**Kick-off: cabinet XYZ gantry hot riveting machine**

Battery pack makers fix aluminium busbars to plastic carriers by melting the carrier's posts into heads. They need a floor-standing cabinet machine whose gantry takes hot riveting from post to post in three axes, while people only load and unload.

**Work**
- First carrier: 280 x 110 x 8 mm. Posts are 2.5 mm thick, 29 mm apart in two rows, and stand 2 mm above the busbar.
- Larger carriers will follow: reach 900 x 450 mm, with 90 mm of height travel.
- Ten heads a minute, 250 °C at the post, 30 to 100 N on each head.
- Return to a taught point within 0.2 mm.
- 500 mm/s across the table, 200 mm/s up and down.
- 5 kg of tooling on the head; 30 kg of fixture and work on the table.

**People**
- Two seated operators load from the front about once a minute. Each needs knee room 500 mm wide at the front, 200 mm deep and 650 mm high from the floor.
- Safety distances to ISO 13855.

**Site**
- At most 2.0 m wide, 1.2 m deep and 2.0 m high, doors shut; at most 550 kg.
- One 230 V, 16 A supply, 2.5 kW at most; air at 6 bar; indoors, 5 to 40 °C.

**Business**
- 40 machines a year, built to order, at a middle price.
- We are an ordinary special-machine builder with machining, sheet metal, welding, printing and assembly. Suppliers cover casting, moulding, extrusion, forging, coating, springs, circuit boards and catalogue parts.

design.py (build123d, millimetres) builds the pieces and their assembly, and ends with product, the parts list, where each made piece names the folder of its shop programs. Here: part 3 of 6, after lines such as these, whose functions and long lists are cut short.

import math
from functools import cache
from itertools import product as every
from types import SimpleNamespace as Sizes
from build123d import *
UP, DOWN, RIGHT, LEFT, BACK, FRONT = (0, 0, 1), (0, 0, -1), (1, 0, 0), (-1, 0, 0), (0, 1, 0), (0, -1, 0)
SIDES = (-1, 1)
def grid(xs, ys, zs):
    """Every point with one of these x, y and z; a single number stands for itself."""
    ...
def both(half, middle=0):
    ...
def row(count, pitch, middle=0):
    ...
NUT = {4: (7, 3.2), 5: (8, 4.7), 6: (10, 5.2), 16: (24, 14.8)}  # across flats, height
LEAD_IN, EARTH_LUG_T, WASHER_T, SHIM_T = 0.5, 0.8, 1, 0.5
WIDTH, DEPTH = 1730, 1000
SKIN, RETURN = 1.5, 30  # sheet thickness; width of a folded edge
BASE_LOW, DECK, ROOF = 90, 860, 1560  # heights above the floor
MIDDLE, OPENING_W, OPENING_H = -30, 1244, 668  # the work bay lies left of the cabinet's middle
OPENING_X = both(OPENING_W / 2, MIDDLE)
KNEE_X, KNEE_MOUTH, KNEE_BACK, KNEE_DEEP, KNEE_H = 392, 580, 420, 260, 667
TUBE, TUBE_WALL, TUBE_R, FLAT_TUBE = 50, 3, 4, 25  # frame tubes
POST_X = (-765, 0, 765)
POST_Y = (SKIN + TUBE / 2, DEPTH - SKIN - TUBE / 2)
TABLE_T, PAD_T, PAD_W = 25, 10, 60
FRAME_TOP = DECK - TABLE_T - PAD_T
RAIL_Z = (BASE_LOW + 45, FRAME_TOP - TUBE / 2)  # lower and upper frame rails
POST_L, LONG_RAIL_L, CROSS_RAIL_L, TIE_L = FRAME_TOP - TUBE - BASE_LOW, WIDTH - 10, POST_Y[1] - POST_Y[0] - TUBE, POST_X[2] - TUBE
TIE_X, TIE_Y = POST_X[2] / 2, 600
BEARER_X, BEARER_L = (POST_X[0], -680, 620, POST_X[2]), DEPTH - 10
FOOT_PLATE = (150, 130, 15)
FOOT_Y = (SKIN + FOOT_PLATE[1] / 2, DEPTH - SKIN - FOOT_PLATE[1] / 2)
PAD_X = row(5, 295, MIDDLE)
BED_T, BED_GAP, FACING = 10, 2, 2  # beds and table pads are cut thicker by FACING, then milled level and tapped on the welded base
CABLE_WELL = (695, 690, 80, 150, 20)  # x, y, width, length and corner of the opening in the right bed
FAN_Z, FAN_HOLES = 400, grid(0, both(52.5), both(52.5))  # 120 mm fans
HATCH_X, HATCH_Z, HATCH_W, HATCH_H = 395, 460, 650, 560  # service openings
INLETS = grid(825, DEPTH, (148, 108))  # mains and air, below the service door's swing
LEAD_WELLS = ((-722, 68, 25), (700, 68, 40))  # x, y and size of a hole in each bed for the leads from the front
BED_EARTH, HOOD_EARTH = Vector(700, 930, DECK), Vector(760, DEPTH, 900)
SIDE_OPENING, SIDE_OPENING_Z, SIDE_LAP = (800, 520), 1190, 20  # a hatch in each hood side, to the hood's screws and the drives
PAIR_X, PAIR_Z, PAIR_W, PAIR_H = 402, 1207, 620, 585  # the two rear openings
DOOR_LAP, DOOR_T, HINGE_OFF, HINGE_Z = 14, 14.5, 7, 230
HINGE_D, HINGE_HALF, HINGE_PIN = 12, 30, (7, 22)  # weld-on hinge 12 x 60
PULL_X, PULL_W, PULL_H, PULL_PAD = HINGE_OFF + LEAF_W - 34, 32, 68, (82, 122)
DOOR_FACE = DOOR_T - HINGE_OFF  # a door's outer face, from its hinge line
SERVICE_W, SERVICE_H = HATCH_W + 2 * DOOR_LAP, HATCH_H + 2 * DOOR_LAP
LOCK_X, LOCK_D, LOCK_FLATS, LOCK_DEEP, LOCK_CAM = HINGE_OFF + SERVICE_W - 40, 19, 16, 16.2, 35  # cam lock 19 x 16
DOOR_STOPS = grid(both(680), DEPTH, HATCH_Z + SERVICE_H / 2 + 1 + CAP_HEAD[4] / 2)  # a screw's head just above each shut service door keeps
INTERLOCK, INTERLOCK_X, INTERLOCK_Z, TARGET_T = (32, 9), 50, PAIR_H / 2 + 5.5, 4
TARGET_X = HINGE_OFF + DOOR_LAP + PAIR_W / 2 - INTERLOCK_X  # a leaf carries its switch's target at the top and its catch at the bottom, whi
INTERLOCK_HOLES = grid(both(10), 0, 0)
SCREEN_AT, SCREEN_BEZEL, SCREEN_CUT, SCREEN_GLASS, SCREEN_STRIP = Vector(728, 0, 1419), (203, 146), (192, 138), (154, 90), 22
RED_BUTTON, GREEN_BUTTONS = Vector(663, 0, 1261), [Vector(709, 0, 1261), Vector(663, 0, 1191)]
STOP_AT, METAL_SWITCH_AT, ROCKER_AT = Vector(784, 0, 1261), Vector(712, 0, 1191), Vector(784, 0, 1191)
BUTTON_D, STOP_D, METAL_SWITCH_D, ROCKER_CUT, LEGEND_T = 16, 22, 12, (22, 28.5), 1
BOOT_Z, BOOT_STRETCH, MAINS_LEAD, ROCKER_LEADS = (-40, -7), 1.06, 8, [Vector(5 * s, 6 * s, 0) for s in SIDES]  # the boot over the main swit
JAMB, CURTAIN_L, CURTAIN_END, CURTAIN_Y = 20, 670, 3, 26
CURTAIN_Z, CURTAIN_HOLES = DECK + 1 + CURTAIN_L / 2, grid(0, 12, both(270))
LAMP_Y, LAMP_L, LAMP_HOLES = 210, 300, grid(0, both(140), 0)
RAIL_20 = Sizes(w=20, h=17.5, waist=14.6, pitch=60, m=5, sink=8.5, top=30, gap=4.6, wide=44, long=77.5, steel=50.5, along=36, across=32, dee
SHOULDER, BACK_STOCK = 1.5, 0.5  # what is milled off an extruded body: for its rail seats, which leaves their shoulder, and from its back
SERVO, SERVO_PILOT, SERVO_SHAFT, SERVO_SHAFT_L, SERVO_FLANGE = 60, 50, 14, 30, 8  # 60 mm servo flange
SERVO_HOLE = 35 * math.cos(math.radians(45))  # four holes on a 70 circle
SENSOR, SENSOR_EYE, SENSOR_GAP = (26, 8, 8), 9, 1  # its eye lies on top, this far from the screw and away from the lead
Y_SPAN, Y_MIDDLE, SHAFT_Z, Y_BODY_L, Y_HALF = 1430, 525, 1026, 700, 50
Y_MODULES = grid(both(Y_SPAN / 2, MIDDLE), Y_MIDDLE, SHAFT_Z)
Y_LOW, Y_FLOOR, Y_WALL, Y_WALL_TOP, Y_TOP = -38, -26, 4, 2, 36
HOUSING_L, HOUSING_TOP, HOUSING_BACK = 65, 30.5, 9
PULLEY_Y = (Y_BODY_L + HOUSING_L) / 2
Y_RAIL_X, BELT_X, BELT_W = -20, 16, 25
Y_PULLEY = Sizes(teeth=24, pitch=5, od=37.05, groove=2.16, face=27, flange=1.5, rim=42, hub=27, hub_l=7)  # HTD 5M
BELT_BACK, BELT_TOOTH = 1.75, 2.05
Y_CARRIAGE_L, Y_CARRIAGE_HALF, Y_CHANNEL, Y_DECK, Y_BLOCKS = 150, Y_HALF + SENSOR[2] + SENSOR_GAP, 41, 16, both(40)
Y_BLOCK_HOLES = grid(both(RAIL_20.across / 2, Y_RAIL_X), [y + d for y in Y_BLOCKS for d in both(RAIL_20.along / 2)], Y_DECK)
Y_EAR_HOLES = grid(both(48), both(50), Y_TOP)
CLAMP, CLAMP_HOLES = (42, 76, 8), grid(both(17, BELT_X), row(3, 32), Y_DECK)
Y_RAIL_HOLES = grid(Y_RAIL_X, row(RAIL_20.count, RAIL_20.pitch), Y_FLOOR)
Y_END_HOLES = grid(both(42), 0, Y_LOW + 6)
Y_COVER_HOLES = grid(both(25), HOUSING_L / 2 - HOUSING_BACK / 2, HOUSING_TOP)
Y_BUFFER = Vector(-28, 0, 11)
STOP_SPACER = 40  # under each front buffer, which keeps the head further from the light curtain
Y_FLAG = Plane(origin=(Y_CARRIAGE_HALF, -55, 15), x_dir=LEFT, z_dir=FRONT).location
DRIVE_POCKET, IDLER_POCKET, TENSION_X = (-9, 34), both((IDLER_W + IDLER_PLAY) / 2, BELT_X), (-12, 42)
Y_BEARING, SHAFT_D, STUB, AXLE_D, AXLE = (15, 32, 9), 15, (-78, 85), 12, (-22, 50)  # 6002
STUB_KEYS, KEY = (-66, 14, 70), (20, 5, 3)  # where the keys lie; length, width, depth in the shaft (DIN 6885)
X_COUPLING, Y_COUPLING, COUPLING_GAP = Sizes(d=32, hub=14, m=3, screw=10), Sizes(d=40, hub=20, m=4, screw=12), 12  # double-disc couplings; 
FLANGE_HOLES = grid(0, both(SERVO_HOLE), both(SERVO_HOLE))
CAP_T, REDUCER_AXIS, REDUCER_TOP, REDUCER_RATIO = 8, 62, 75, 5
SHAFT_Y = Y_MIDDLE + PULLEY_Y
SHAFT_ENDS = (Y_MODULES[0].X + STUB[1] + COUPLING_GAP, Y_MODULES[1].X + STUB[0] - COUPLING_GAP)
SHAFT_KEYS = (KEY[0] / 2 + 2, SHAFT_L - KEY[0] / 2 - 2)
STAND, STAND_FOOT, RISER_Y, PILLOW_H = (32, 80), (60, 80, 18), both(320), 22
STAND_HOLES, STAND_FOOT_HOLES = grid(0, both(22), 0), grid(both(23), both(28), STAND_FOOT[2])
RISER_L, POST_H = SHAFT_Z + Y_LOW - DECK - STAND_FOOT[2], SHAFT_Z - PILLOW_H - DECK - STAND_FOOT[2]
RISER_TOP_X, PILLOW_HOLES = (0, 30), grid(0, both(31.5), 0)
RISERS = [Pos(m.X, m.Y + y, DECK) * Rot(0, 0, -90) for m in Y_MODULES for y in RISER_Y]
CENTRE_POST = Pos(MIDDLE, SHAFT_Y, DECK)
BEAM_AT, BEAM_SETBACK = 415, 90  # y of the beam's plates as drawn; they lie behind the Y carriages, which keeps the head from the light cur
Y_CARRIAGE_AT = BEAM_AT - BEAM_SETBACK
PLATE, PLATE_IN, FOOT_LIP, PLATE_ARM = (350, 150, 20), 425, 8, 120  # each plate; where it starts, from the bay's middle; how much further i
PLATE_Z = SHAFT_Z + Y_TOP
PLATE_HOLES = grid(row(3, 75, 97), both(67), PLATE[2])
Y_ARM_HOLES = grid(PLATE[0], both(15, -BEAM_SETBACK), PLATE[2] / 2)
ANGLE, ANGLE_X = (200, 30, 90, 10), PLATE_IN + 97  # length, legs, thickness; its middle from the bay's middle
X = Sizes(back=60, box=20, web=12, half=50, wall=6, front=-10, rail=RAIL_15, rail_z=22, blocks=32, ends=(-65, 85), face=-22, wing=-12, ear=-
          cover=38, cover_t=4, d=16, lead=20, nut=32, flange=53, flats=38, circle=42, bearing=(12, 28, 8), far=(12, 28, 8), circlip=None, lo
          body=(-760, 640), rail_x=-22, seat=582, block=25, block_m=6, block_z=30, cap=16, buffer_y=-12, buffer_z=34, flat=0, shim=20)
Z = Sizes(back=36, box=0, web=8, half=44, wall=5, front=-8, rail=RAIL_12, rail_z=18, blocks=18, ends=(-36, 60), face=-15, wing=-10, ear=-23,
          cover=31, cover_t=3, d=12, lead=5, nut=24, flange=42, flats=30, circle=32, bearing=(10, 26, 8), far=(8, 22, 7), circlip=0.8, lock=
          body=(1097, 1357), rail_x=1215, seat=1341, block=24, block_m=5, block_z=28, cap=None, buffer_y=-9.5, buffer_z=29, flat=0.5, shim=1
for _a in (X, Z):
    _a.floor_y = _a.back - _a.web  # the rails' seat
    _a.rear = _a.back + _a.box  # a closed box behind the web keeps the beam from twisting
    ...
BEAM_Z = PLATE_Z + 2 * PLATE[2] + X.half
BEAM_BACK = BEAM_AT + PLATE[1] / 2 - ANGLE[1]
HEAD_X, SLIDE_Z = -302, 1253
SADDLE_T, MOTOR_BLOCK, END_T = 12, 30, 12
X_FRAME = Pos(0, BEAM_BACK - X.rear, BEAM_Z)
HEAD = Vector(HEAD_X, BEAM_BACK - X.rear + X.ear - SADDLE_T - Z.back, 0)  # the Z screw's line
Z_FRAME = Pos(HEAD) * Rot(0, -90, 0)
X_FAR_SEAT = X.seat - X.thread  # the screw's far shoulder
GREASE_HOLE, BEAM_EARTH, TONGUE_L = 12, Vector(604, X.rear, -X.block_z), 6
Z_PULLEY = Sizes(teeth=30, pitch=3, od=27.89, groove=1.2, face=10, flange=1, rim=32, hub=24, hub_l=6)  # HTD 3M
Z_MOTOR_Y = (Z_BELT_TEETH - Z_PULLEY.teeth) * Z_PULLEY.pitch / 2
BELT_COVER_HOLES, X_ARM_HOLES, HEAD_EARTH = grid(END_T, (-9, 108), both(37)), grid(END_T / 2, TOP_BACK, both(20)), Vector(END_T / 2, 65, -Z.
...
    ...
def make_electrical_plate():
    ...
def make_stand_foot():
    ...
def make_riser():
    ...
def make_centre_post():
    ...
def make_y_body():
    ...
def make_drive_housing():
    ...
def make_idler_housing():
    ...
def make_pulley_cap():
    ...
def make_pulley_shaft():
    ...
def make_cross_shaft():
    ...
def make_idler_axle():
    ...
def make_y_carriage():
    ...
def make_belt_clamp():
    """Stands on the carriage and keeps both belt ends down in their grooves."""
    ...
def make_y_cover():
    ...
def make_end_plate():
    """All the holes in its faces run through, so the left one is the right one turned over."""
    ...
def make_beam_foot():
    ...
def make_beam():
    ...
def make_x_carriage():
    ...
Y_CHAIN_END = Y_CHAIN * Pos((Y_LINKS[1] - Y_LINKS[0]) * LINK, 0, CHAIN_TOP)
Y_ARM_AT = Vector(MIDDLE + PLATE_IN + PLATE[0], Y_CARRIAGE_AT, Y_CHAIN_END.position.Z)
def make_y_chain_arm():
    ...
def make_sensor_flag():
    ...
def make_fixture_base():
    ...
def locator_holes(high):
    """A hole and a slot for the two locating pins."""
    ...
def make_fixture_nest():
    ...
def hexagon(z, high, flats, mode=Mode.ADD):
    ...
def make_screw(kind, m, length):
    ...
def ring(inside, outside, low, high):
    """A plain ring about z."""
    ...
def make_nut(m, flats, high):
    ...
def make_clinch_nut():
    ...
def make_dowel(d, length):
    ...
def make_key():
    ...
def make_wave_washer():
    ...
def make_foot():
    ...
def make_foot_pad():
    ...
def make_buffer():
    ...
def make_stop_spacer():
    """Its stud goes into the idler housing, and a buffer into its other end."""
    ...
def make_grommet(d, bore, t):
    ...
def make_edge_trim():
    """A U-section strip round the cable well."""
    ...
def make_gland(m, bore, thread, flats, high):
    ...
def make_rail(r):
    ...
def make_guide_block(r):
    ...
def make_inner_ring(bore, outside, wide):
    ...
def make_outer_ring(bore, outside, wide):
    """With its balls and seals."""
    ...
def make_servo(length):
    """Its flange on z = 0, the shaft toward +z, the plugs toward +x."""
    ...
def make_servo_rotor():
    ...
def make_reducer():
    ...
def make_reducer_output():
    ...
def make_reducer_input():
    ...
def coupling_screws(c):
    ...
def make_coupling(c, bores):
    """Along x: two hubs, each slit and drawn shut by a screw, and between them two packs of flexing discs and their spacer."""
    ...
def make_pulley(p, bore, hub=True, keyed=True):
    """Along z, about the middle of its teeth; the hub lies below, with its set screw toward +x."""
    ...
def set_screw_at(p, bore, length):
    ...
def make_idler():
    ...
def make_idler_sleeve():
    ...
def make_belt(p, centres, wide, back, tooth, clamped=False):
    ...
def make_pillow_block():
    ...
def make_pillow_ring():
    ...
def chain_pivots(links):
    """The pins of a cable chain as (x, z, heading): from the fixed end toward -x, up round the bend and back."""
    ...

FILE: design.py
def chain_links(pins, half, bare=0):
    """Side plates, cross bars, pin holes and seams of the links between these pins; the first links may go without bars."""
    middles = [Location(((a[0] + b[0]) / 2, (a[1] + b[1]) / 2), a[2]) for a, b in zip(pins, pins[1:])]
    with BuildSketch(Plane.XZ) as plates:
        with Locations(*middles):
            SlotCenterToCenter(LINK, CHAIN_H)
    extrude(plates.sketch, amount=half, both=True)
    extrude(plates.sketch, amount=half - CHAIN_WALL, both=True, mode=Mode.SUBTRACT)
    with BuildSketch(Plane.XZ) as bars:
        with Locations(*middles[bare:]):
            with Locations(*grid(0, both((CHAIN_H - CHAIN_BAR) / 2), 0)):
                Rectangle(16, CHAIN_BAR)
    extrude(bars.sketch, amount=half - CHAIN_WALL, both=True)
    with BuildSketch(Plane.XZ.offset(half)) as marks:
        with Locations(*[pin[:2] for pin in pins]):
            Circle(4.5)
        with Locations(*middles):
            Rectangle(1, CHAIN_H - 1)
    extrude(marks.sketch, amount=-1.5, mode=Mode.SUBTRACT)


def make_chain_run(links):
    """The run of a cable chain that lies in its bed, with the fixed end."""
    half = CHAIN_W / 2 - CHAIN_WALL - 0.3
    with BuildPart() as run:
        chain_links(chain_pivots(links)[:links[0] + 1], half)
        block((-10, 22), both(half - CHAIN_WALL), (0, CHAIN_BAR))
        cleared(moved((0, 0, CHAIN_BAR), CHAIN_FEET), UP, 4, CHAIN_BAR)
    return run.part


def make_chain_loop(links):
    """Bend, upper run and moving end."""
    pins = chain_pivots(links)[links[0]:]
    with BuildPart() as loop:
        chain_links(pins, CHAIN_W / 2, bare=2)
        block(both(18, pins[-1][0]), both(CHAIN_W / 2), (CHAIN_TOP - CHAIN_END_T - 2, CHAIN_TOP))
        drilled(moved((pins[-1][0], 0, CHAIN_TOP), CHAIN_END_HOLES), UP, 4, CHAIN_END_T + 2)
    return loop.part


def make_sensor():
    with BuildPart() as sensor:
        block(both(SENSOR[0] / 2), both(SENSOR[1] / 2), (0, SENSOR[2]))
        counterbored([(0, 0, SENSOR[2])], UP, 3, SENSOR[2], 3.5)
    return sensor.part


# ---------------------------------------------------------------- bought: doors

def make_hinge_pin():
    """The half of a weld-on hinge that stands on the wall, which lies toward -y."""
    with BuildPart() as half:
        rod((0, 0, 0), DOWN, HINGE_D, HINGE_HALF)
        block(both(4), (-HINGE_OFF, 0), (-HINGE_HALF, 0))
        rod((0, 0, 0), UP, *HINGE_PIN)
    return half.part


def make_hinge_socket():
    """The half on the door, which lies toward +x."""
    with BuildPart() as half:
        rod((0, 0, 0), UP, HINGE_D, HINGE_HALF)
        block((0, HINGE_OFF), both(2), (0, HINGE_HALF))
        rod((0, 0, 0), UP, HINGE_PIN[0] + 0.2, HINGE_PIN[1] + 1, Mode.SUBTRACT)
    return half.part


PULL_DEEP, PULL_LIP = 18, 8

def make_flush_pull():
    with BuildPart() as pull:
        block(both(PULL_W / 2 + 4), (0, 2), both(PULL_H / 2 + 4))
        block(both(PULL_W / 2 - 0.2), (-PULL_DEEP, 0), both(PULL_H / 2 - 0.2))
        block(both(PULL_W / 2 - 2), (5 - PULL_DEEP, 0), both(PULL_H / 2 - 3), Mode.SUBTRACT)
        block((2 - PULL_W / 2 + PULL_LIP, PULL_W / 2 - 2), (0, 2), both(PULL_H / 2 - 3), Mode.SUBTRACT)  # the fingers hook behind the lip that is left
        drilled([(0, -PULL_DEEP, 0)], FRONT, 4, 5)
    return pull.part


def make_pull_strap():
    with BuildPart() as strap:
        block(both(9), (-PULL_DEEP - 1.5, -SKIN), both(PULL_H / 2 + 3))
        block(both(9), (-PULL_DEEP, 0), both(PULL_H / 2 + 1.5), Mode.SUBTRACT)
        cleared([(0, -PULL_DEEP, 0)], BACK, 4, 1.5)
    return strap.part


def make_interlock():
    with BuildPart() as switch:
        block(both(INTERLOCK[0] / 2), (0, DOOR_T - SKIN - TARGET_T - 0.5), both(INTERLOCK[1] / 2))
        drilled(INTERLOCK_HOLES, FRONT, 3, 8)
    return switch.part


def make_door_magnet(high):
    """A switch's target or a catch, inside a leaf; the origin is on the leaf's outer face."""
    with BuildPart() as magnet:
        block(both(INTERLOCK[0] / 2), (-SKIN - high, -SKIN), both(INTERLOCK[1] / 2))
        drilled(moved((0, -SKIN, 0), INTERLOCK_HOLES), BACK, 3, min(high, 8))
    return magnet.part


def make_lock_barrel():
    with BuildPart() as barrel:
        add(turned((6.05, 0.2 - LOCK_DEEP), (LOCK_D / 2, 0.2 - LOCK_DEEP), (LOCK_D / 2, 0), (11.5, 0), (11, 3), (7.05, 3), (7.05, 0), (6.05, 0)))
        for s in SIDES:
            block(both(LOCK_D), (s * LOCK_FLATS / 2, s * LOCK_D), (-LOCK_DEEP, 0), Mode.SUBTRACT)
        with BuildSketch(Plane.XY.offset(-8.1)):  # a quarter turn for the core's lug
            Circle(7.6)
            with Locations((-1, -1)):
                Rectangle(12, 12, align=(Align.MIN, Align.MIN), mode=Mode.INTERSECT)
        extrude(amount=3.2, mode=Mode.SUBTRACT)
    return barrel.part


def make_lock_core():
    with BuildPart() as core:
        add(turned((0, -LOCK_DEEP), (6, -LOCK_DEEP), (6, 0.05), (7, 0.05), (7, 3), (0, 3)))
        block((0, 7.4), both(1), (-8, -5))
        block(both(3.5), both(3.5), (-LOCK_DEEP - 2, -LOCK_DEEP))
        block(both(4), both(1), (-2, 3), Mode.SUBTRACT)
        drilled([(0, 0, -LOCK_DEEP - 2)], DOWN, 4, 8)
    return core.part


def make_lock_cam():
    with BuildPart() as cam:
        with BuildSketch(Plane.XY.offset(-LOCK_DEEP)):
            with Locations((LOCK_CAM / 2 - 4, 0)):
                SlotOverall(LOCK_CAM + 8, 16)
        extrude(amount=-2)
        chamfer(cam.edges().group_by(Axis.Z)[-1], 1)  # rides up behind the skin and draws the door in
        block(both(3.525), both(3.525), (-LOCK_DEEP - 2, -LOCK_DEEP), Mode.SUBTRACT)
    return cam.part


# ---------------------------------------------------------------- bought: controls, about the panel's face, z outward

def make_screen(bezel, cut, glass, strip=0):
    with BuildPart() as screen:
        with BuildSketch():
            RectangleRounded(*bezel, 3)
        extrude(amount=6)
        chamfer(screen.edges().group_by(Axis.Z)[-1], 1.5)
        block(both(cut[0] / 2 - 0.5), both(cut[1] / 2 - 0.5), (-32, 0))
        block(both(glass[0] / 2), both(glass[1] / 2), (3, 6), Mode.SUBTRACT)
        if strip:  # the foil over the glass ends at a seam, above the bezel's lower strip
            block(both(bezel[0] / 2), both(0.5, strip - bezel[1] / 2), (5.5, 6), Mode.SUBTRACT)
        block(both(15), both(6, -30), (-42, -32))  # plug
        for s in SIDES:
            drilled(grid(s * (cut[0] / 2 - 0.5), both(20), -12), (s, 0, 0), 3, 7)
    return screen.part


def make_screen_glass(glass):
    with BuildPart() as pane:
        block(both(glass[0] / 2), both(glass[1] / 2), (3, 5))
    return pane.part


def make_screen_clamp(panel):
    with BuildPart() as clamp:
        block((0, 5), both(28), (-17, -panel))
        cleared(grid(5, both(20), -12), RIGHT, 3, 5)
    return clamp.part


def make_button(d, collar, high, seat=0):
    """Collar, threaded barrel and contact block of a round control."""
    with BuildPart() as button:
        add(turned((0, -14), (d / 2, -14), (d / 2, seat), (collar / 2, seat), (collar / 2, seat + high - 1), (collar / 2 - 1, seat + high), (0, seat + high)))
        block(both(0.33 * d), both(0.33 * d), (-14 - 1.5 * d, -14))
    return button.part


def make_button_cap():
    with BuildPart() as cap:
        rod((0, 0, LEGEND_T + 6), UP, 20, 5)
        fillet(cap.edges().group_by(Axis.Z)[-1], 2)
    return cap.part


def make_stop_head():
    with BuildPart() as head:
        rod((0, 0, 11), UP, 18, 9)
        rod((0, 0, 20), UP, 40, 16)
        fillet(head.edges().group_by(Axis.Z)[-1], 8)
        with BuildSketch(Plane.XY.offset(36)):
            for angle in (0, 120, 240):
                SlotArc(CenterArc((0, 0), 8, angle, 70), 1.6)
        extrude(amount=-0.7, mode=Mode.SUBTRACT)
    return head.part


def make_legend_holder():
    with BuildPart() as holder:
        with BuildSketch():
            Circle(11.5)
            with Locations((0, -21)):
                RectangleRounded(30, 21, 2)
            with Locations((0, -8)):
                Rectangle(18, 10)
            Circle(BUTTON_D / 2 + 0.2, mode=Mode.SUBTRACT)
        extrude(amount=LEGEND_T)
    return holder.part


def make_legend_insert():
    with BuildPart() as insert:
        block(both(11), both(4, -24), (LEGEND_T, LEGEND_T + 0.6))
    return insert.part


def make_rocker_case():
    w, h = ROCKER_CUT[0] / 2 - 0.1, ROCKER_CUT[1] / 2 - 0.1
    with BuildPart() as case:
        block(both(w + 2), both(h + 2), (0, 2))
        block(both(w), both(h), (-18, 0))
        for s in SIDES:  # a spring arm with its barb at each end
            block(both(w), (s * (h - 2.2), s * (h - 0.8)), (-15, 0), Mode.SUBTRACT)
            block(both(w), (s * (h - 2.2), s * h), (-0.5, 0), Mode.SUBTRACT)
            with BuildSketch(Plane.YZ):
                Polygon((s * h, -SKIN - 0.05), (s * (h + 0.6), -SKIN - 0.05), (s * h, -6), align=None)
            extrude(amount=4, both=True)
        for x, y in every(both(5), both(6)):
            block(both(0.4, x), both(3.15, y), (-26, -18))
    return case.part


def make_rocker():
    with BuildPart() as rocker:
        with BuildSketch(Plane.YZ):
            Polygon((-11, 2), (11, 2), (11, 7), (0, 4.2), (-11, 3.5), align=None)
        extrude(amount=8, both=True)
    return rocker.part


def make_rocker_boot():
    w, h = ROCKER_CUT[0] / 2 - 0.1, ROCKER_CUT[1] / 2 - 0.1
    with BuildPart() as boot:
        block(both(w + 1.5), both(h + 1.5), BOOT_Z)
        block(both(w / BOOT_STRETCH), both(h / BOOT_STRETCH), (BOOT_Z[0] + 1.5, BOOT_Z[1]), Mode.SUBTRACT)  # it is stretched over the case
        drilled(moved((0, 0, BOOT_Z[0]), ROCKER_LEADS), DOWN, MAINS_LEAD, 1.5)
    return boot.part


def make_light_curtain():
    with BuildPart() as bar:
        block((-25, 0), (4, CURTAIN_Y + 6), both(CURTAIN_L / 2))
        block((-1, 0), both(4, CURTAIN_Y), both(CURTAIN_L / 2 - CURTAIN_END), Mode.SUBTRACT)
        drilled(CURTAIN_HOLES, RIGHT, 4, 8)
    return bar.part


def make_lamp():
    with BuildPart() as lamp:
        block(both(11), both(LAMP_L / 2 - 20), (-32, 0))
        fillet(lamp.edges().filter_by(Axis.Y).group_by(Axis.Z)[0], 7)
        block(both(11), both(LAMP_L / 2), (-3, 0))
        cleared(LAMP_HOLES, UP, 3, 3)
    return lamp.part


# ---------------------------------------------------------------- bought: electrics and air

def make_fan():
    with BuildPart() as fan:
        with BuildSketch(Plane.YZ):
            RectangleRounded(120, 120, 6)
            Circle(57, mode=Mode.SUBTRACT)
            Circle(21)
            with PolarLocations(39, 7):
                Rectangle(38, 16)
        extrude(amount=-25)
        cleared(FAN_HOLES, RIGHT, 4, 25)
    return fan.part


def make_servo_drive():
    with BuildPart() as drive:
        block(both(25), (0, 3), both(93))
        block(both(25), (0, DRIVE_DEEP), both(78))
        for z in DRIVE_PLUGS:
            block(both(9), (DRIVE_DEEP, DRIVE_DEEP + 15), both(12, z))
        for y in row(5, 10, 35):
            block((15, 25), both(3, y), both(78), Mode.SUBTRACT)
        cleared(moved((0, 3, 0), DRIVE_HOLES), BACK, 4, 3)
    return drive.part


def make_mains_filter():
    with BuildPart() as case:
        block(both(12), (0, 3), both(58))
        block(both(29), (0, 45), both(44))
        cleared(moved((0, 3, 0), FILTER_HOLES), BACK, 4, 3)
    return case.part


def make_din_rail():
    side = [(1, 12.5), (DIN_H, 12.5), (DIN_H, 17.5), (DIN_H - 1, 17.5), (DIN_H - 1, 13.5), (0, 13.5)]  # EN 60715, 35 x 7.5
    with BuildPart() as rail:
        with BuildSketch(Plane.YZ):
            Polygon(*side, *[(u, -v) for u, v in reversed(side)], align=None)
        extrude(amount=DIN_L / 2, both=True)
        cleared(moved((0, 1, 0), DIN_HOLES), BACK, 4, 1)
    return rail.part


def terminals(u):
    """The lower and the upper terminal of each pole, from the left."""
    return grid(row(u.poles, u.wide / u.poles), DIN_H + u.deep - 15, both(u.high / 2 - 8))


def make_din_unit(u):
    """A case that snaps on the rail, with a row of terminals above and below."""
    wide, high, deep = u.wide, u.high, u.deep
    with BuildPart() as unit:
        block(both(wide / 2), (DIN_H, DIN_H + deep - 15), both(high / 2))
        block(both(wide / 2), (DIN_H, DIN_H + deep), both(high / 2 - 16))
        for s in SIDES:
            block(both(wide / 2), (DIN_H, DIN_H + 10), (s * 16, s * 20.5), Mode.SUBTRACT)
            with BuildSketch(Plane.YZ):
                Polygon((DIN_H + 10, s * 17.55), (DIN_H - 1, s * 17.55), (DIN_H - 1, s * 17), (DIN_H - 4, s * 18), (DIN_H - 4, s * 18.8), (DIN_H + 10, s * 18.8), align=None)
            extrude(amount=min(wide / 2, 8), both=True)
        drilled(terminals(u), BACK, 4, 4)
    return unit.part


def make_transformer():
    """A ring core with a potted centre, along z, and the sleeves where its leads come out."""
    with BuildPart() as transformer:
        rod((0, 0, 0), UP, *TRANSFORMER)
        fillet(transformer.edges().filter_by(GeomType.CIRCLE), 8)
        for p, d in zip(LEAD_OUTS, (12, 12, 8)):
            rod(p, DOWN, d, 14)
        cleared([(0, 0, TRANSFORMER[1])], UP, 6, TRANSFORMER[1])
    return transformer.part


def make_lead_clip():
    """About its screw, the loop toward -x."""
    bore, wide, t = CLIP
    with BuildPart() as clip:
        block((-CLIP_SCREW, wide / 2), both(wide / 2), (0, 2 * t))
        rod((-CLIP_SCREW, -wide / 2, bore / 2 + t), BACK, bore + 2 * t, wide)
        rod((-CLIP_SCREW, -wide / 2, bore / 2 + t), BACK, bore, wide, Mode.SUBTRACT)
        cleared([(0, 0, 2 * t)], UP, 5, 2 * t)
    return clip.part


def make_relay():
    with BuildPart() as relay:
        block(both(22), both(29), (0, 23))
        for y in both(25):
            block(both(6), both(6, y), (3, 23), Mode.SUBTRACT)
        for p in grid(both(14), both(22), 23):
            rod(p, UP, 7, 2)
        cleared(moved((0, 0, 3), RELAY_HOLES), UP, 4, 3)
    return relay.part


def make_cable_lug():
    with BuildPart() as lug:
        rod((0, 0, 0), UP, 11, LUG.palm)
        block((0, 12), both(4.5), (0, LUG.palm))
        block((9, 12), both(4.5), (0, LUG.axis))
        rod((9, 0, LUG.axis), RIGHT, HEATER_LEAD + 0.5, LUG.long - 9)
        cleared([(0, 0, LUG.palm)], UP, 5, LUG.palm)
    return lug.part


def make_earth_lug():
    with BuildPart() as lug:
        add(ring(4.3, 9, 0, EARTH_LUG_T))
        block((3, 9), both(2), (0, EARTH_LUG_T))
        rod((6, 0, 2), RIGHT, 4, 8)
    return lug.part


def make_thermocouple_plug():
    with BuildPart() as plug:
        block(both(8), (-8, 0), (-5, 30))
        block(both(8), (-8, -7.5), (12, 12.6), Mode.SUBTRACT)
        cleared([(0, -8, 0)], FRONT, 3, 8)
    return plug.part


def make_throttle():
    with BuildPart() as valve:
        block(both(4.5), (-THROTTLE_DEEP, 0), (-14, 14))
        rod((0, -THROTTLE_DEEP, 6), FRONT, 9, 16)
        cleared([(0, -THROTTLE_DEEP, -6)], FRONT, 3, THROTTLE_DEEP)
    return valve.part


def make_elbow():
    """On its seat, the tube toward +x."""
    with BuildPart() as elbow:
        rod((0, 0, 0), DOWN, 5, 4)
        hexagon(0, 4, 8)
        rod((0, 0, 4), UP, ELBOW.body, ELBOW.axis + ELBOW.body / 2 - 4)
        fillet(elbow.edges().group_by(Axis.Z)[-1], 2)
        rod((0, 0, ELBOW.axis), RIGHT, ELBOW.body - 1, ELBOW.reach - 2)
        rod((0, 0, ELBOW.axis), RIGHT, 8, ELBOW.reach)  # release collar
        rod((0, 0, -4), UP, 2.5, ELBOW.axis + 6, Mode.SUBTRACT)
        rod((0, 0, ELBOW.axis), RIGHT, 2.4, ELBOW.reach, Mode.SUBTRACT)
    return elbow.part


def make_cylinder():
    """Its rear face on z = 0, the rod toward -z, the ports toward +x, the sensor's groove in front."""
    c = CYLINDER
    with BuildPart() as body:
        with BuildSketch():
            RectangleRounded(c.side, c.side, 2)
            with Locations((0, -c.side / 2)):
                Rectangle(5, 6, mode=Mode.SUBTRACT)
        extrude(amount=-c.long)
        rod((0, 0, -c.end), DOWN, c.bore, c.long - 2 * c.end, Mode.SUBTRACT)
        rod((0, 0, -c.out), DOWN, c.bore - 3, c.long - 2 * c.out, Mode.SUBTRACT)
        rod((0, 0, -c.long), UP, c.rod + 0.06, c.end, Mode.SUBTRACT)
        drilled(c.holes, UP, 4, 8)
        for d, deep in ((5, 5), (2, c.side / 2 - 5)):
            drilled(grid(c.side / 2, 0, [-z for z in c.ports]), RIGHT, d, deep)
    return body.part


def make_cylinder_rod():
    """With its piston, from the rod's end."""
    c = CYLINDER
    with BuildPart() as part:
        rod((0, 0, 0), UP, c.rod, c.out + c.end + STROKE)
        rod((0, 0, c.out + c.end + STROKE), UP, c.bore - 0.06, c.long - 2 * c.end - STROKE)
        for s in SIDES:
            block((s * 3.5, s * c.rod), both(c.rod), (0, 3.5), Mode.SUBTRACT)
        drilled([(0, 0, 0)], DOWN, 4, 10)
    return part.part


def make_cylinder_sensor():
    """It tells that the tool is down, and drops out when the cylinder gives way."""
    with BuildPart() as sensor:
        block(both(2.5), (-CYLINDER.side / 2 - 1, 3 - CYLINDER.side / 2), (6 - CYLINDER.long, 28 - CYLINDER.long))
    return sensor.part


def make_pressure_switch():
    with BuildPart() as switch:
        block(both(26), both(18), (0, 40))
        block(both(8), both(30), (0, 3))
        cleared(moved((0, 0, 3), PRESSURE_SWITCH_HOLES), UP, 4, 3)
    return switch.part


def make_manifold():
    with BuildPart() as manifold:
        block(both(70), both(MANIFOLD_HALF), (0, 14))
        block((-57, -47), both(MANIFOLD_HALF), (14, 36))
        cleared(moved((0, 0, 14), MANIFOLD_HOLES), UP, 4, 14)
        drilled([p + h for p in VALVE_AT for h in VALVE_HOLES], UP, 3, 8)
    return manifold.part


def make_valve():
    with BuildPart() as valve:
        block(both(9), (-MANIFOLD_HALF, 23), (0, 26))
        block(both(10), (23, 60), (0, 38))
        rod((0, 0, 26), UP, 10, 12)
        cleared(moved((0, 0, 26), VALVE_HOLES), UP, 3, 26)
    return valve.part


def make_regulator():
    with BuildPart() as regulator:
        block(both(18), both(19), (0, 38))
        block(both(8), both(31), (0, 3))
        rod((-45, 0, 20), RIGHT, 30, 85)
        rod((0, -19, 22), FRONT, 26, 2)
        cleared(moved((0, 0, 3), REGULATOR_HOLES), UP, 4, 3)
    return regulator.part


def make_busbar_carrier():
    with BuildPart() as carrier:
        with BuildSketch():
            RectangleRounded(*WORK[:2], 6.5)
        extrude(amount=WORK[2])
        for p in WORK_POSTS:
            rod(p, UP, POST_D, POST_TOP)
        locator_holes(WORK[2])
    return carrier.part


def make_busbar():
    with BuildPart() as bar:
        with BuildSketch():
            RectangleRounded(*BUSBAR[:2], 4)
        extrude(amount=BUSBAR[2])
        drilled(grid(both(POST_PITCH / 2), 0, BUSBAR[2]), UP, POST_D + 0.2, BUSBAR[2])
    return bar.part


# ---------------------------------------------------------------- assembly

SCREW_STANDARD = {"Cap": "ISO4762", "Button": "ISO7380", "Countersunk": "ISO10642", "Set": "ISO4026"}
COPIES, FASTENERS, STEPS = {}, {}, []  # the parts list and the order of work, filled in as pieces are fitted
HANDS = ("left", "right")


def fit(name, piece, places, stage, way=UP, body="frame", travel=60, together=False, then=None, **how):
    """Places copies of a piece. Stage, way and body hold for all of them, or are lists that share them out evenly. together: they go in with the last piece; then: the rest of their way out."""
    places = places if isinstance(places, list) else [places]
    each = lambda value, k: value[k * len(value) // len(places)] if isinstance(value, list) else value
    placed, steps = [], {}
    for k, place in enumerate(places):
        placed.append((place if isinstance(place, Location) else Pos(place)) * piece)
        copy = f"{name}-{len(copies(name)) + 1}"
        COPIES[copy] = Sizes(name=name, body=each(body, k), box=placed[-1].bounding_box(optimal=False))
        steps.setdefault((each(stage, k), tuple(each(way, k))), []).append(copy)
    for (stage, way), names in steps.items():
        if together:
            next(step for s, step in reversed(STEPS) if s == stage and step.get("from") == way)["put"] += names
        elif then:
            STEPS.append((stage, {"put": names, "path": [Vector(way) * travel, *then]}))
        else:
            STEPS.append((stage, {"put": names, **(how or {"from": way, "travel": travel})}))
    return placed


def screws(kind, m, length, points, stage, way=UP, body="frame", lift=0, travel=None, then=None):
    """Screws whose heads bear at these points, or by lift further out. On the axes and tools they are set with medium thread locker."""
    name, ways = f"{kind} screw M{m}x{length}", way if isinstance(way, list) else [way]
    FASTENERS[name] = {"bought": f"{SCREW_STANDARD[kind]} M{m}x{length}", "finish": "zinc steel" if kind == "Button" else "black steel"}
    places = [facing(p, ways[k * len(ways) // len(points)]) * Pos(0, 0, lift) for k, p in enumerate(points)]
    return fit(name, make_screw(kind, m, length), places, stage, way, body, travel or length + 10, then=then)


def copies(*names):
    return [copy for copy, c in COPIES.items() if c.name in names]


def on(places, points):
    """The points, on each of the places."""
    return [p for place in places for p in moved(place, points)]


def joined(how, first, *others):
    """A join between each copy of the first piece and the copies of the others that meet it."""
    meet = lambda a, b: all(p <= v + 0.3 and u <= q + 0.3 for p, q, u, v in zip(a.min, a.max, b.min, b.max))
    return [[a, b, how] for a in copies(first) for b in copies(*others) if COPIES[a].body == COPIES[b].body and meet(COPIES[a].box, COPIES[b].box)]


ABOUT = Rot(0, 0, 180)  # turned to face the other way
ALONG_X, ALONG_Y = Rot(0, 90, 0), Rot(0, 0, 90)  # a round piece's z along x; a long piece's x along y
ON_WEB = Rot(90, 0, 0)  # z toward the front
REAR = Pos(0, DEPTH, 0) * ABOUT
EARTHS = {stage: Location(Plane(origin=p, x_dir=toward, z_dir=way)) for stage, p, toward, way in (  # each earth lug, by the stage that fits it
    ("electrics", PANEL_AT + PANEL_EARTH, RIGHT, BACK), ("table", BED_EARTH, RIGHT, UP), ("beam", *moved(X_FRAME, [BEAM_EARTH]), RIGHT, BACK),
    ("head", *moved(Z_FRAME * Pos(Z.body[1], 0, 0), [HEAD_EARTH]), BACK, RIGHT),
    ("hood", HOOD_EARTH - (0, SKIN, 0), UP, FRONT), ("controller", BOX_AT + BOX_EARTH, LEFT, UP))}
aimed = lambda point, toward, way: Location(Plane(origin=point, x_dir=toward, z_dir=way))
TRANSFORMERS = [aimed(TRANSFORMER_AT + (k * TRANSFORMER[1], 0, 0), (0, -1, -s), RIGHT) for k, s in enumerate(SIDES)]
CYLINDERS = moved((0, SPRING_Y, CYLINDER_Z), BRACKETS)
FEED_ELBOWS = [[aimed(c + (CYLINDER.side / 2, 0, -z), Vector(UP).rotate(Axis.X, lean), RIGHT) for z, lean in zip(CYLINDER.ports, (0, 15))] for c in CYLINDERS]
COOLING_ELBOWS = [aimed(t + AIR_PORT, RIGHT, FRONT) for t in TOOLS]

if __name__ == "__main__":
    sides = [Pos(0, DEPTH / 2, 0) * turn * Pos(WIDTH / 2, 0, 0) for turn in (ABOUT, Rot())]
    outward, inward = [LEFT, RIGHT], [RIGHT, LEFT]
    modules = [Pos(m) for m in Y_MODULES]
    drives, idlers = [m * Pos(0, PULLEY_Y, 0) for m in modules], [m * Pos(0, -PULLEY_Y, 0) for m in modules]
    y_carriages = [Pos(m.X, Y_CARRIAGE_AT, m.Z) for m in Y_MODULES]
    y_pulleys = [d * Pos(BELT_X, 0, 0) * Rot(-90, 0, 0) * ALONG_X for d in drives]
    y_stage = {part: [f"{hand} {part}" for hand in HANDS] for part in ("housing", "shaft", "bearing")}
    reducer = drives[1] * Pos(Y_HALF, 0, 0)
    y_motor = reducer * Pos(REDUCER_AXIS, 0, REDUCER_TOP) * Rot(0, 0, 90) * Rot(180, 0, 0)
    cross_shaft = Pos(SHAFT_ENDS[0], SHAFT_Y, SHAFT_Z)
    y_couplings = [Pos(x + s * COUPLING_GAP / 2, SHAFT_Y, SHAFT_Z) * Rot(180, 0, 0) for x, s in zip(SHAFT_ENDS, SIDES)]
    pillow = CENTRE_POST * Pos(0, 0, STAND_FOOT[2] + POST_H)
    stands, stand_stages = [*RISERS, CENTRE_POST], [f"stand {k}" for k in range(1, 6)]
    plates = [Pos(MIDDLE - PLATE_IN, BEAM_AT, PLATE_Z + PLATE[2]) * Rot(0, 180, 0), Pos(MIDDLE + PLATE_IN, BEAM_AT, PLATE_Z)]
    beam_feet = [Pos(MIDDLE, BEAM_AT, PLATE_Z + PLATE[2]) * turn * Pos(PLATE_IN, 0, 0) for turn in (ABOUT, Rot())]
    angles = [Pos(x, BEAM_BACK, BEAM_Z - X.half) for x in both(ANGLE_X, MIDDLE)]
    on_x, on_z = (lambda x: X_FRAME * Pos(x, 0, 0)), (lambda z: Z_FRAME * Pos(z, 0, 0))
    x_carriage, z_carriage, z_top = on_x(HEAD_X), on_z(SLIDE_Z), on_z(Z.body[1])
    x_motor = on_x(X.body[1] + MOTOR_BLOCK) * Rot(0, -90, 0)
    x_coupling = on_x(X.body[1] - COUPLING_GAP / 2)
    on_far_end = lambda out: on_x(X_FAR_SEAT - out) * Rot(0, -90, 0)
    z_motor = Pos(HEAD + (0, Z_MOTOR_Y, Z.body[1]))
    z_pulley_z = Z.body[1] + END_T + 0.5 + Z_PULLEY.hub_l + Z_PULLEY.flange + Z_PULLEY.face / 2
    z_pulleys = [Pos(HEAD + (0, y, z_pulley_z)) * Rot(0, 0, -90) for y in (0, Z_MOTOR_Y)]
    brackets, tools = [Pos(p) for p in BRACKETS], [Pos(p) for p in TOOLS]
    floats, feeds, tip_stages = ([f"{hand} {part}" for hand in HANDS] for part in ("tool", "feed", "tip"))
    on_rods = lambda z: [t * Pos(0, SPRING_Y, z) for t in tools]
    lugs = [Location(Plane(origin=t + (s * (ELECTRODE_X + ELECTRODE[0] / 2), TIP_Y, TIP_L + LUG_AT), x_dir=UP, z_dir=(s, 0, 0))) for t in TOOLS for s in SIDES]
    plugs = [SLIDE + PLUG_ON_SLIDE, TOOLS[1] + PLUG_ON_HOLDER]
    hung = lambda x, z, s: Pos(x, DEPTH + HINGE_OFF, z) * Rot(0, 0 if s < 0 else 180, 0)
    leaf_hinges = [(x + s * (PAIR_W / 2 + DOOR_LAP + HINGE_OFF), PAIR_Z, s) for x in both(PAIR_X) for s in SIDES]
    service_hinges = [(s * (HATCH_X + SERVICE_W / 2 + HINGE_OFF), HATCH_Z, s) for s in SIDES]
    leaves, service_doors = [hung(*h) for h in leaf_hinges], [hung(*h) for h in service_hinges]
    leaf_names, service_names, lock_names = [f"leaf {k}" for k in range(1, 5)], [f"{hand} service door" for hand in HANDS], [f"{hand} lock" for hand in HANDS]
    knuckles = lambda hinges, turned_too: [Pos(x, DEPTH + HINGE_OFF, z + dz) * (ABOUT if turned_too and s > 0 else Rot()) for x, z, s in hinges for dz in both(HINGE_Z)]
    pulls = [leaf * Pos(PULL_X, DOOR_FACE, 0) for leaf in leaves]
    locks = [d * Pos(LOCK_X, DOOR_FACE, 0) * Rot(-90, 0, 0) for d in service_doors]
    panel, box = Pos(PANEL_AT), Pos(BOX_AT)
    din = lambda name: fit(name, make_din_unit(DIN_UNITS[name]), DIN_UNITS[name].at, "panel", BACK)
    face = lambda point: Pos(point) * ON_WEB
    screen, box_screen = face(SCREEN_AT), face(BOX_AT + BOX_SCREEN_AT - (0, BOX_FACE[1], 0))
    clamps = lambda place, cut: [place * turn * Pos(cut[0] / 2 - 0.5, 0, 0) for turn in (ABOUT, Rot())]
    buttons = [face(p) for p in (RED_BUTTON, *GREEN_BUTTONS)]
    behind = lambda places: [p * Pos(0, 0, -SKIN) * Rot(180, 0, 0) for p in places]
    rockers = [face(ROCKER_AT), face(BOX_AT + BOX_ROCKER_AT)]
    curtains = [Pos(x + s * SKIN, 0, CURTAIN_Z) * Rot(0, 0 if s < 0 else 180, 0) for x, s in zip(OPENING_X, SIDES)]
    lamp = Pos(0, LAMP_Y, ROOF - SKIN - FLAT_TUBE)
    fans = [s * Pos(-SKIN, 0, FAN_Z) for s in sides]
    y_sensors = [Location(Plane(origin=p, x_dir=BACK, z_dir=RIGHT)) for p in moved(modules[1], Y_SENSORS)]
    x_sensors = [Pos(p) for p in moved(X_FRAME, X_SENSORS)]
    z_sensors = [Location(Plane(origin=p, x_dir=BACK, z_dir=LEFT)) for p in moved(Z_FRAME, Z_SENSORS)]
    stack_end = TRANSFORMER_AT + (2 * TRANSFORMER[1], 0, 0)
    magnets = lambda up: [leaf * Pos(TARGET_X, DOOR_FACE, -s * up * INTERLOCK_Z) for leaf, (_, _, s) in zip(leaves, leaf_hinges)]
    hatches = [s * Pos(0, 0, SIDE_OPENING_Z) for s in sides]
    flags = [y_carriages[1] * Y_FLAG, Pos(SLIDE - (SLIDE_HALF, 0, 0))]
    z_motor_bolts, washer = moved(z_motor, grid(both(SERVO_HOLE), both(SERVO_HOLE), END_T)), ring(5.3, 10, 0, WASHER_T)
    origins = lambda places: [p.position for p in places]
    earth_ways, earth_bodies = [BACK, UP, BACK, RIGHT, FRONT, UP], ["frame", "frame", "beam", "carriage", "frame", "frame"]
    buffer, clinch_nut, sensor, rotor = make_buffer(), make_clinch_nut(), make_sensor(), make_servo_rotor()

    assembly = Compound(children=[
        *fit("Foot plate", make_foot_plate(), grid(POST_X, FOOT_Y, BASE_LOW - FOOT_PLATE[2]), "base"),  # Foot plate
        *fit("Frame post", make_frame_post(), [Pos(p) * ALONG_X for p in grid(POST_X, POST_Y, BASE_LOW + POST_L / 2)], "base"),  # Frame post
        *fit("Floor pan", make_floor_pan(), Pos(0, 0, BASE_LOW), "base", travel=800),  # Floor pan
        *fit("Long rail", make_long_rail(), grid(0, POST_Y, RAIL_Z[1]), "base"),  # Long rail
        *fit("Cross rail", make_cross_rail(), [Pos(p) * ALONG_Y for p in grid(POST_X, DEPTH / 2, RAIL_Z[0])], "base", travel=800),  # Cross rail
        *fit("Cross rail", make_cross_rail(), [Pos(p) * ALONG_Y for p in grid(POST_X, DEPTH / 2, RAIL_Z[1])], "base"),  # Cross rail
        *fit("Frame tie", make_frame_tie(), grid(TIE_X, TIE_Y, RAIL_Z), "base", BACK),  # Frame tie
        *fit("Table pad", make_table_pad(), grid(PAD_X, POST_Y, FRAME_TOP), "base"),  # Table pad
        *fit("Panel pad", make_panel_pad(), [panel * Pos(p - (0, PANEL[2] + PAD_T, 0)) * Rot(-90, 0, 0) for p in PANEL_HOLES], "base", BACK),  # Panel pad

        *fit("Bed bearer", make_bed_bearer(), [Pos(p) * ALONG_Y for p in grid(BEARER_X, DEPTH / 2, FRAME_TOP + FLAT_TUBE / 2)], "base"),  # Bed bearer
        *fit("Left bed", make_left_bed(), bed_origin(-1), "base"),  # Left bed
        *fit("Right bed", make_right_bed(), bed_origin(1), "base"),  # Right bed
        *fit("Knee liner", make_knee_liner(), grid(both(KNEE_X), 0, BASE_LOW), "base", FRONT, travel=300),  # Knee liner
        *fit("Knee roof", make_knee_roof(), grid(both(KNEE_X), 0, BASE_LOW + KNEE_H), "base", FRONT, travel=300),  # Knee roof
        *fit("Front skin", make_front_skin(), Pos(0, 0, BASE_LOW), "base", FRONT),  # Front skin
        *fit("Rear skin", make_rear_skin(), REAR * Pos(0, 0, BASE_LOW), "rear skin", BACK),  # Rear skin
        *fit("Clinch nut", clinch_nut, [facing(p - (0, SKIN, 0), FRONT) for p in DOOR_STOPS], "rear skin", FRONT),  # Clinch nut
        *fit("Side skin", make_side_skin(), [s * Pos(0, 0, BASE_LOW) for s in sides], "skins", outward),  # Side skin
        *fit("Hinge pin", make_hinge_pin(), knuckles(service_hinges, False), "skins", BACK),  # Hinge pin
        *fit("Foot nut", make_nut(16, *NUT[16]), grid(POST_X, FOOT_Y, BASE_LOW - FOOT_PLATE[2] - NUT[16][1]), "skins", DOWN),  # Foot nut
        *fit("Levelling foot", make_foot(), grid(POST_X, FOOT_Y, 0), "skins", DOWN),  # Levelling foot
        *fit("Foot pad", make_foot_pad(), grid(POST_X, FOOT_Y, 0), "skins", DOWN, together=True),  # Foot pad

        *fit("Left grommet", make_grommet(LEAD_WELLS[0][2], 21, BED_T), Pos(*LEAD_WELLS[0][:2], DECK), "electrics"),  # Left grommet
        *fit("Right grommet", make_grommet(LEAD_WELLS[1][2], 36, BED_T), Pos(*LEAD_WELLS[1][:2], DECK), "electrics"),  # Right grommet
        *fit("Edge trim", make_edge_trim(), Pos(*CABLE_WELL[:2], DECK), "electrics"),  # Edge trim
        *fit("Fan", make_fan(), fans, "electrics", inward, travel=400, then=[(0, 0, 600)]),  # Fan
        *screws("Button", 4, 30, on(fans, FAN_HOLES), "electrics", outward, lift=SKIN),  # Button screw M4x30
        *fit("Nut M4", make_nut(4, *NUT[4]), [f * facing(p - (25, 0, 0), LEFT) for f in fans for p in FAN_HOLES], "electrics", inward, travel=400, then=[(0, 0, 600)]),  # Nut M4
        *fit("Cable gland", make_gland(20, 11, 9, 25, 27), [facing(p, BACK) for p in INLETS], "electrics", BACK),  # Cable gland
        *fit("Gland nut", make_nut(20, 26, 6), [facing(p - (0, SKIN, 0), FRONT) for p in INLETS], "electrics", FRONT, travel=120, then=[(0, 0, 100), (-400, 0, 0), (0, 300, 0)]),  # Gland nut
        *fit("Electrical plate", make_electrical_plate(), panel, "panel"),  # Electrical plate
        *fit("Clinch nut", clinch_nut, [panel * facing(p - (0, PANEL[2], 0), FRONT) for p in PANEL_NUTS], "panel", FRONT),  # Clinch nut
        *screws("Cap", 8, 10, moved(panel, PANEL_HOLES), "electrics", BACK),  # Cap screw M8x10
        *fit("Servo drive", make_servo_drive(), moved(panel, DRIVES), "panel", BACK),  # Servo drive
        *fit("Mains filter", make_mains_filter(), panel * Pos(FILTER_AT), "panel", BACK),  # Mains filter
        *screws("Cap", 4, 8, on(moved(panel, DRIVES), DRIVE_HOLES) + moved(PANEL_AT + FILTER_AT, FILTER_HOLES), "panel", BACK, lift=3),  # Cap screw M4x8
        *fit("DIN rail", make_din_rail(), moved(panel, DIN_RAILS), "panel", BACK),  # DIN rail
        *screws("Button", 4, 6, on(moved(panel, DIN_RAILS), DIN_HOLES), "panel", BACK, lift=1),  # Button screw M4x6
        *din("Breaker"),  # Breaker
        *din("Contactor"),  # Contactor
        *din("Cut-out contactor"),  # Cut-out contactor
        *din("Safety relay"),  # Safety relay
        *din("Power supply"),  # Power supply
        *din("PLC"),  # PLC
        *din("Heater breaker"),  # Heater breaker
        *din("Mains terminals"),  # Mains terminals
        *din("Control terminals"),  # Control terminals

        *fit("Table", make_table(), TABLE_AT, "table"),  # Table
        *screws("Cap", 8, 25, grid(PAD_X, POST_Y, DECK), "table", lift=-9),  # Cap screw M8x25
        *fit("Pressure switch", make_pressure_switch(), PRESSURE_SWITCH_AT, "table"),  # Pressure switch
        *fit("Regulator", make_regulator(), REGULATOR_AT, "table"),  # Regulator
        *screws("Cap", 4, 12, moved(PRESSURE_SWITCH_AT, PRESSURE_SWITCH_HOLES) + moved(REGULATOR_AT, REGULATOR_HOLES), "table", lift=3),  # Cap screw M4x12
        *fit("Manifold", make_manifold(), MANIFOLD_AT, "table"),  # Manifold
        *screws("Cap", 4, 20, moved(MANIFOLD_AT, MANIFOLD_HOLES), "table", lift=14),  # Cap screw M4x20
        *fit("Air valve", make_valve(), moved(MANIFOLD_AT, VALVE_AT), "table"),  # Air valve
        *screws("Cap", 3, 30, on(moved(MANIFOLD_AT, VALVE_AT), VALVE_HOLES), "table", lift=26),  # Cap screw M3x30
        *fit("Fixture dowel", make_dowel(DOWEL_D, DOWEL_L), moved(FIXTURE_AT - (0, 0, DOWEL_L / 2), DOWEL_HOLES), "table"),  # Fixture dowel
        *fit("Fixture base", make_fixture_base(), FIXTURE_AT, "table"),  # Fixture base
        *fit("Locating pin", make_dowel(LOCATOR_D, LOCATOR_L), moved(FIXTURE_AT + (0, 0, FIXTURE[2] - LOCATOR_DEEP), LOCATORS), "table"),  # Locating pin
        *screws("Cap", 6, 25, moved(FIXTURE_AT, FIXTURE_HOLES), "table", lift=FIXTURE[2] - 6.5),  # Cap screw M6x25
        *fit("Fixture nest", make_fixture_nest(), FIXTURE_AT + (0, 0, FIXTURE[2]), "table"),  # Fixture nest
        *screws("Cap", 5, 20, moved(FIXTURE_AT, NEST_HOLES), "table", lift=FIXTURE[2] + NEST[2] - 5.5),  # Cap screw M5x20

        *fit("Riser", make_riser(), [s * Pos(0, 0, STAND_FOOT[2]) for s in RISERS], stand_stages[:4]),  # Riser
        *fit("Centre post", make_centre_post(), CENTRE_POST * Pos(0, 0, STAND_FOOT[2]), stand_stages[4]),  # Centre post
        *fit("Stand foot", make_stand_foot(), stands, stand_stages, DOWN),  # Stand foot
        *screws("Cap", 8, 25, on(stands, STAND_HOLES), stand_stages, DOWN, lift=-9),  # Cap screw M8x25
        *screws("Cap", 6, 20, on(stands, STAND_FOOT_HOLES), "y modules", lift=-6.5),  # Cap screw M6x20
        *fit("Y body", make_y_body(), modules, "y modules"),  # Y body
        *screws("Cap", 6, 20, on(modules, grid(RISER_TOP_X, RISER_Y, Y_FLOOR + SHOULDER)), "y modules", lift=-6.5),  # Cap screw M6x20
        *fit("Y rail", make_rail(RAIL_20), [m * Pos(Y_RAIL_X, 0, Y_FLOOR) * ALONG_Y for m in modules], "y modules"),  # Y rail
        *screws("Cap", 5, 20, on(modules, Y_RAIL_HOLES), "y modules", lift=RAIL_20.h - RAIL_20.sink),  # Cap screw M5x20
        *fit("Y block", make_guide_block(RAIL_20), [c * Pos(Y_RAIL_X, y, Y_FLOOR) * Rot(0, 0, 90 * s) for c in y_carriages for y, s in zip(Y_BLOCKS, SIDES)], "y modules", FRONT, "beam", 420),  # Y block
        *fit("Y carriage", make_y_carriage(), y_carriages, "y modules", UP, "beam"),  # Y carriage
        *screws("Cap", 5, 12, on(y_carriages, Y_BLOCK_HOLES), "y modules", UP, "beam", -5.5),  # Cap screw M5x12
        *fit("Idler sleeve", make_idler_sleeve(), [i * Pos(BELT_X, 0, 0) * ALONG_X for i in idlers], ["left idler", "right idler"]),  # Idler sleeve
        *fit("Idler", make_idler(), [i * Pos(BELT_X, 0, 0) * ALONG_X for i in idlers], ["left idler", "right idler"], UP, ["left idler", "right idler"], together=True),  # Idler
        *fit("Idler axle", make_idler_axle(), idlers, ["left idler", "right idler"], RIGHT, travel=80),  # Idler axle
        *fit("Idler housing", make_idler_housing(), idlers, ["left idler", "right idler"], FRONT, travel=80),  # Idler housing
        *screws("Cap", 5, 40, on(idlers, grid(TENSION_X, -HOUSING_L / 2, 0)), ["left idler", "right idler"], FRONT),  # Cap screw M5x40
        *fit("Stop spacer", make_stop_spacer(), [i * facing(Y_BUFFER + (0, HOUSING_L / 2, 0), BACK) for i in idlers], ["left idler", "right idler"], BACK),  # Stop spacer
        *fit("Buffer", buffer, [i * facing(Y_BUFFER + (0, HOUSING_L / 2 + STOP_SPACER, 0), BACK) for i in idlers], ["left idler", "right idler"], BACK),  # Buffer
        *screws("Cap", 6, 80, on(idlers, Y_END_HOLES), "left housing", FRONT, lift=HOUSING_L / 2),  # Cap screw M6x80
        *fit("Drive housing", make_drive_housing(), drives, y_stage["housing"], BACK),  # Drive housing
        *screws("Cap", 6, 80, on(drives, Y_END_HOLES), ["left housing", "y drive"], BACK, lift=HOUSING_L / 2),  # Cap screw M6x80
        *fit("Buffer", buffer, [d * facing(Y_BUFFER - (0, HOUSING_L / 2, 0), FRONT) for d in drives], y_stage["housing"], FRONT, travel=20),  # Buffer
        *fit("Y bearing outer", make_outer_ring(*Y_BEARING), [d * Pos(DRIVE_POCKET[0] - Y_BEARING[2], 0, 0) * ALONG_X for d in drives], y_stage["housing"], RIGHT, travel=90),  # Y bearing outer
        *fit("Y bearing inner", make_inner_ring(*Y_BEARING), [d * Pos(DRIVE_POCKET[0] - Y_BEARING[2], 0, 0) * ALONG_X for d in drives], y_stage["housing"], RIGHT, "cross shaft", together=True),  # Y bearing inner
        *fit("Spacer", ring(SHAFT_D + 0.1, 20, 0, 3), [d * Pos(DRIVE_POCKET[0], 0, 0) * ALONG_X for d in drives], y_stage["housing"], UP, "cross shaft"),  # Spacer
        *fit("Y pulley", make_pulley(Y_PULLEY, SHAFT_D), y_pulleys, y_stage["housing"], UP, "cross shaft"),  # Y pulley
        *fit("Pulley shaft", make_pulley_shaft(), drives, y_stage["shaft"], UP, "cross shaft"),  # Pulley shaft
        *fit("Key", make_key(), [d * Pos(STUB_KEYS[1], 0, 0) for d in drives], y_stage["shaft"], UP, "cross shaft"),  # Key
        *screws("Set", 4, 6, on(y_pulleys, [set_screw_at(Y_PULLEY, SHAFT_D, 6)]), y_stage["bearing"], FRONT, "cross shaft"),  # Set screw M4x6
        *fit("Spacer", ring(SHAFT_D + 0.1, 20, 0, 3), [d * Pos(DRIVE_POCKET[1] - 3, 0, 0) * ALONG_X for d in drives], y_stage["bearing"], RIGHT, "cross shaft", 70),  # Spacer
        *fit("Y bearing outer", make_outer_ring(*Y_BEARING), [d * Pos(DRIVE_POCKET[1], 0, 0) * ALONG_X for d in drives], y_stage["bearing"], RIGHT),  # Y bearing outer
        *fit("Y bearing inner", make_inner_ring(*Y_BEARING), [d * Pos(DRIVE_POCKET[1], 0, 0) * ALONG_X for d in drives], y_stage["bearing"], RIGHT, "cross shaft", together=True),  # Y bearing inner
        *fit("Wave washer", make_wave_washer(), [d * Pos(DRIVE_POCKET[1] + Y_BEARING[2], 0, 0) * ALONG_X for d in drives], y_stage["bearing"], RIGHT),  # Wave washer
        *fit("Pulley cap", make_pulley_cap(), drives[0] * Pos(Y_HALF, 0, 0), "left bearing", RIGHT),  # Pulley cap
        *fit("Key", make_key(), [d * Pos(STUB_KEYS[2], 0, 0) for d in drives], y_stage["bearing"], UP, "cross shaft"),  # Key
        *fit("Key", make_key(), drives[1] * Pos(STUB_KEYS[0], 0, 0), "right bearing", UP, "cross shaft"),  # Key
        *fit("Reducer", make_reducer(), reducer, "right bearing", RIGHT),  # Reducer
        *fit("Reducer output", make_reducer_output(), reducer, "right bearing", RIGHT, "cross shaft", together=True),  # Reducer output
        *fit("Reducer input", make_reducer_input(), reducer, "right bearing", RIGHT, "y rotor", together=True),  # Reducer input
        *screws("Cap", 5, 16, on(drives, FLANGE_HOLES), y_stage["bearing"], RIGHT, lift=Y_HALF + CAP_T),  # Cap screw M5x16
        *fit("Cross shaft", make_cross_shaft(), cross_shaft, "cross shaft", UP, "cross shaft"),  # Cross shaft
        *fit("Pillow block", make_pillow_block(), pillow, "cross shaft", RIGHT, travel=700),  # Pillow block
        *fit("Pillow ring", make_pillow_ring(), pillow, "cross shaft", RIGHT, "cross shaft", together=True),  # Pillow ring
        *fit("Key", make_key(), [cross_shaft * Pos(x, 0, 0) for x in SHAFT_KEYS], "cross shaft", UP, "cross shaft"),  # Key
        *fit("Y coupling", make_coupling(Y_COUPLING, (SHAFT_D, SHAFT_D)), y_couplings, ["left bearing", "cross shaft"], RIGHT, "cross shaft"),  # Y coupling
        *screws("Cap", 6, 20, moved(pillow, PILLOW_HOLES), "y drive", lift=6),  # Cap screw M6x20
        *screws("Cap", Y_COUPLING.m, Y_COUPLING.screw, on(y_couplings, coupling_screws(Y_COUPLING)), "y drive", BACK, "cross shaft"),  # Cap screw M4x12
        *screws("Set", 4, 4, moved(pillow, [(12, 0, PILLOW_H + SHAFT_D / 2 + 4)]), "y drive", UP, "cross shaft"),  # Set screw M4x4
        *fit("Y motor", make_servo(110), y_motor, "y drive"),  # Y motor
        *fit("Y rotor", rotor, y_motor, "y drive", UP, "y rotor", together=True),  # Y rotor
        *screws("Cap", 5, 16, moved(y_motor, grid(both(SERVO_HOLE), both(SERVO_HOLE), -SERVO_FLANGE)), "y drive"),  # Cap screw M5x16
        *fit("Y belt", make_belt(Y_PULLEY, 2 * PULLEY_Y, BELT_W, BELT_BACK, BELT_TOOTH, clamped=True), [m * Pos(BELT_X, 0, 0) for m in modules], "y drive", in_place="threaded"),  # Y belt
        *fit("Belt clamp", make_belt_clamp(), [c * Pos(BELT_X, 0, Y_DECK) for c in y_carriages], "y drive", UP, "beam"),  # Belt clamp
        *screws("Cap", 4, 16, on(y_carriages, CLAMP_HOLES), "y drive", UP, "beam", CLAMP[2]),  # Cap screw M4x16
        *fit("Y cover", make_y_cover(), [m * Pos(0, 0, HOUSING_TOP) for m in modules], "y drive"),  # Y cover
        *screws("Button", 4, 8, on(drives, Y_COVER_HOLES) + on([i * ABOUT for i in idlers], Y_COVER_HOLES), "y drive", lift=SKIN),  # Button screw M4x8
        *fit("Axis sensor", sensor, y_sensors, "y drive", RIGHT),  # Axis sensor
        *screws("Cap", 3, 8, origins(y_sensors), "y drive", RIGHT, lift=SENSOR[2] - 3.5),  # Cap screw M3x8
        *fit("Sensor flag", make_sensor_flag(), flags[0], "y drive", RIGHT, "beam"),  # Sensor flag
        *screws("Cap", 3, 8, moved(flags[0], FLAG_HOLES), "y drive", RIGHT, "beam", FLAG[1]),  # Cap screw M3x8
        *fit("Y chain run", make_chain_run(Y_LINKS), Y_CHAIN, "y drive"),  # Y chain run
        *fit("Y chain loop", make_chain_loop(Y_LINKS), Y_CHAIN, "y drive", UP, "beam", together=True),  # Y chain loop
        *screws("Button", 4, 12, moved(Y_CHAIN, CHAIN_FEET), "y drive", lift=CHAIN_BAR),  # Button screw M4x12
        *fit("End plate", make_end_plate(), plates, "y drive", UP, "beam"),  # End plate
        *screws("Cap", 6, 30, on(y_carriages, Y_EAR_HOLES), "y drive", UP, "beam", PLATE[2]),  # Cap screw M6x30
        *fit("Beam foot", make_beam_foot(), beam_feet, "y drive", UP, "beam"),  # Beam foot
        *screws("Cap", 6, 30, [p for p in on(beam_feet, PLATE_HOLES) if p.Y < BEAM_AT], "y drive", UP, "beam", -6),  # Cap screw M6x30
        *fit("Y chain arm", make_y_chain_arm(), Y_ARM_AT, "y drive", RIGHT, "beam"),  # Y chain arm
        *screws("Button", 4, 8, moved(plates[1], Y_ARM_HOLES), "y drive", RIGHT, "beam", ARM_T),  # Button screw M4x8
        *screws("Button", 4, 8, moved(Y_CHAIN_END, CHAIN_END_HOLES), "y drive", UP, "beam", ARM_T),  # Button screw M4x8

        *fit("Beam", make_beam(), on_x(X.middle), "x module", UP, "beam"),  # Beam
        *fit("X rail", make_rail(X.rail), [X_FRAME * Pos(X.rail_x, X.floor_y, z) * ON_WEB for z in both(X.rail_z)], "x module", FRONT, "beam", 90),  # X rail
        *screws("Cap", 4, 20, moved(X_FRAME, X.rail_holes), "x module", FRONT, "beam", X.rail.h - X.rail.sink),  # Cap screw M4x20
        *fit("Axis sensor", sensor, x_sensors, "x module", UP, "beam"),  # Axis sensor
        *screws("Cap", 3, 10, origins(x_sensors), "x module", UP, "beam", SENSOR[2] - 3.5),  # Cap screw M3x10
        *fit("X block", make_guide_block(X.rail), [x_carriage * Pos(p) * ON_WEB * (ABOUT if p.X < 0 else Rot()) for p in grid(both(X.blocks), X.floor_y, both(X.rail_z))], "x module", LEFT, "carriage", 560),  # X block
        *fit("X carriage", make_x_carriage(), x_carriage, "x module", FRONT, "carriage"),  # X carriage
        *screws("Cap", 4, 40, moved(x_carriage, X.outer_holes), "x module", FRONT, "carriage", -X.sink),  # Cap screw M4x40
        *screws("Cap", 4, 12, moved(x_carriage, X.inner_holes), "x module", FRONT, "carriage"),  # Cap screw M4x12
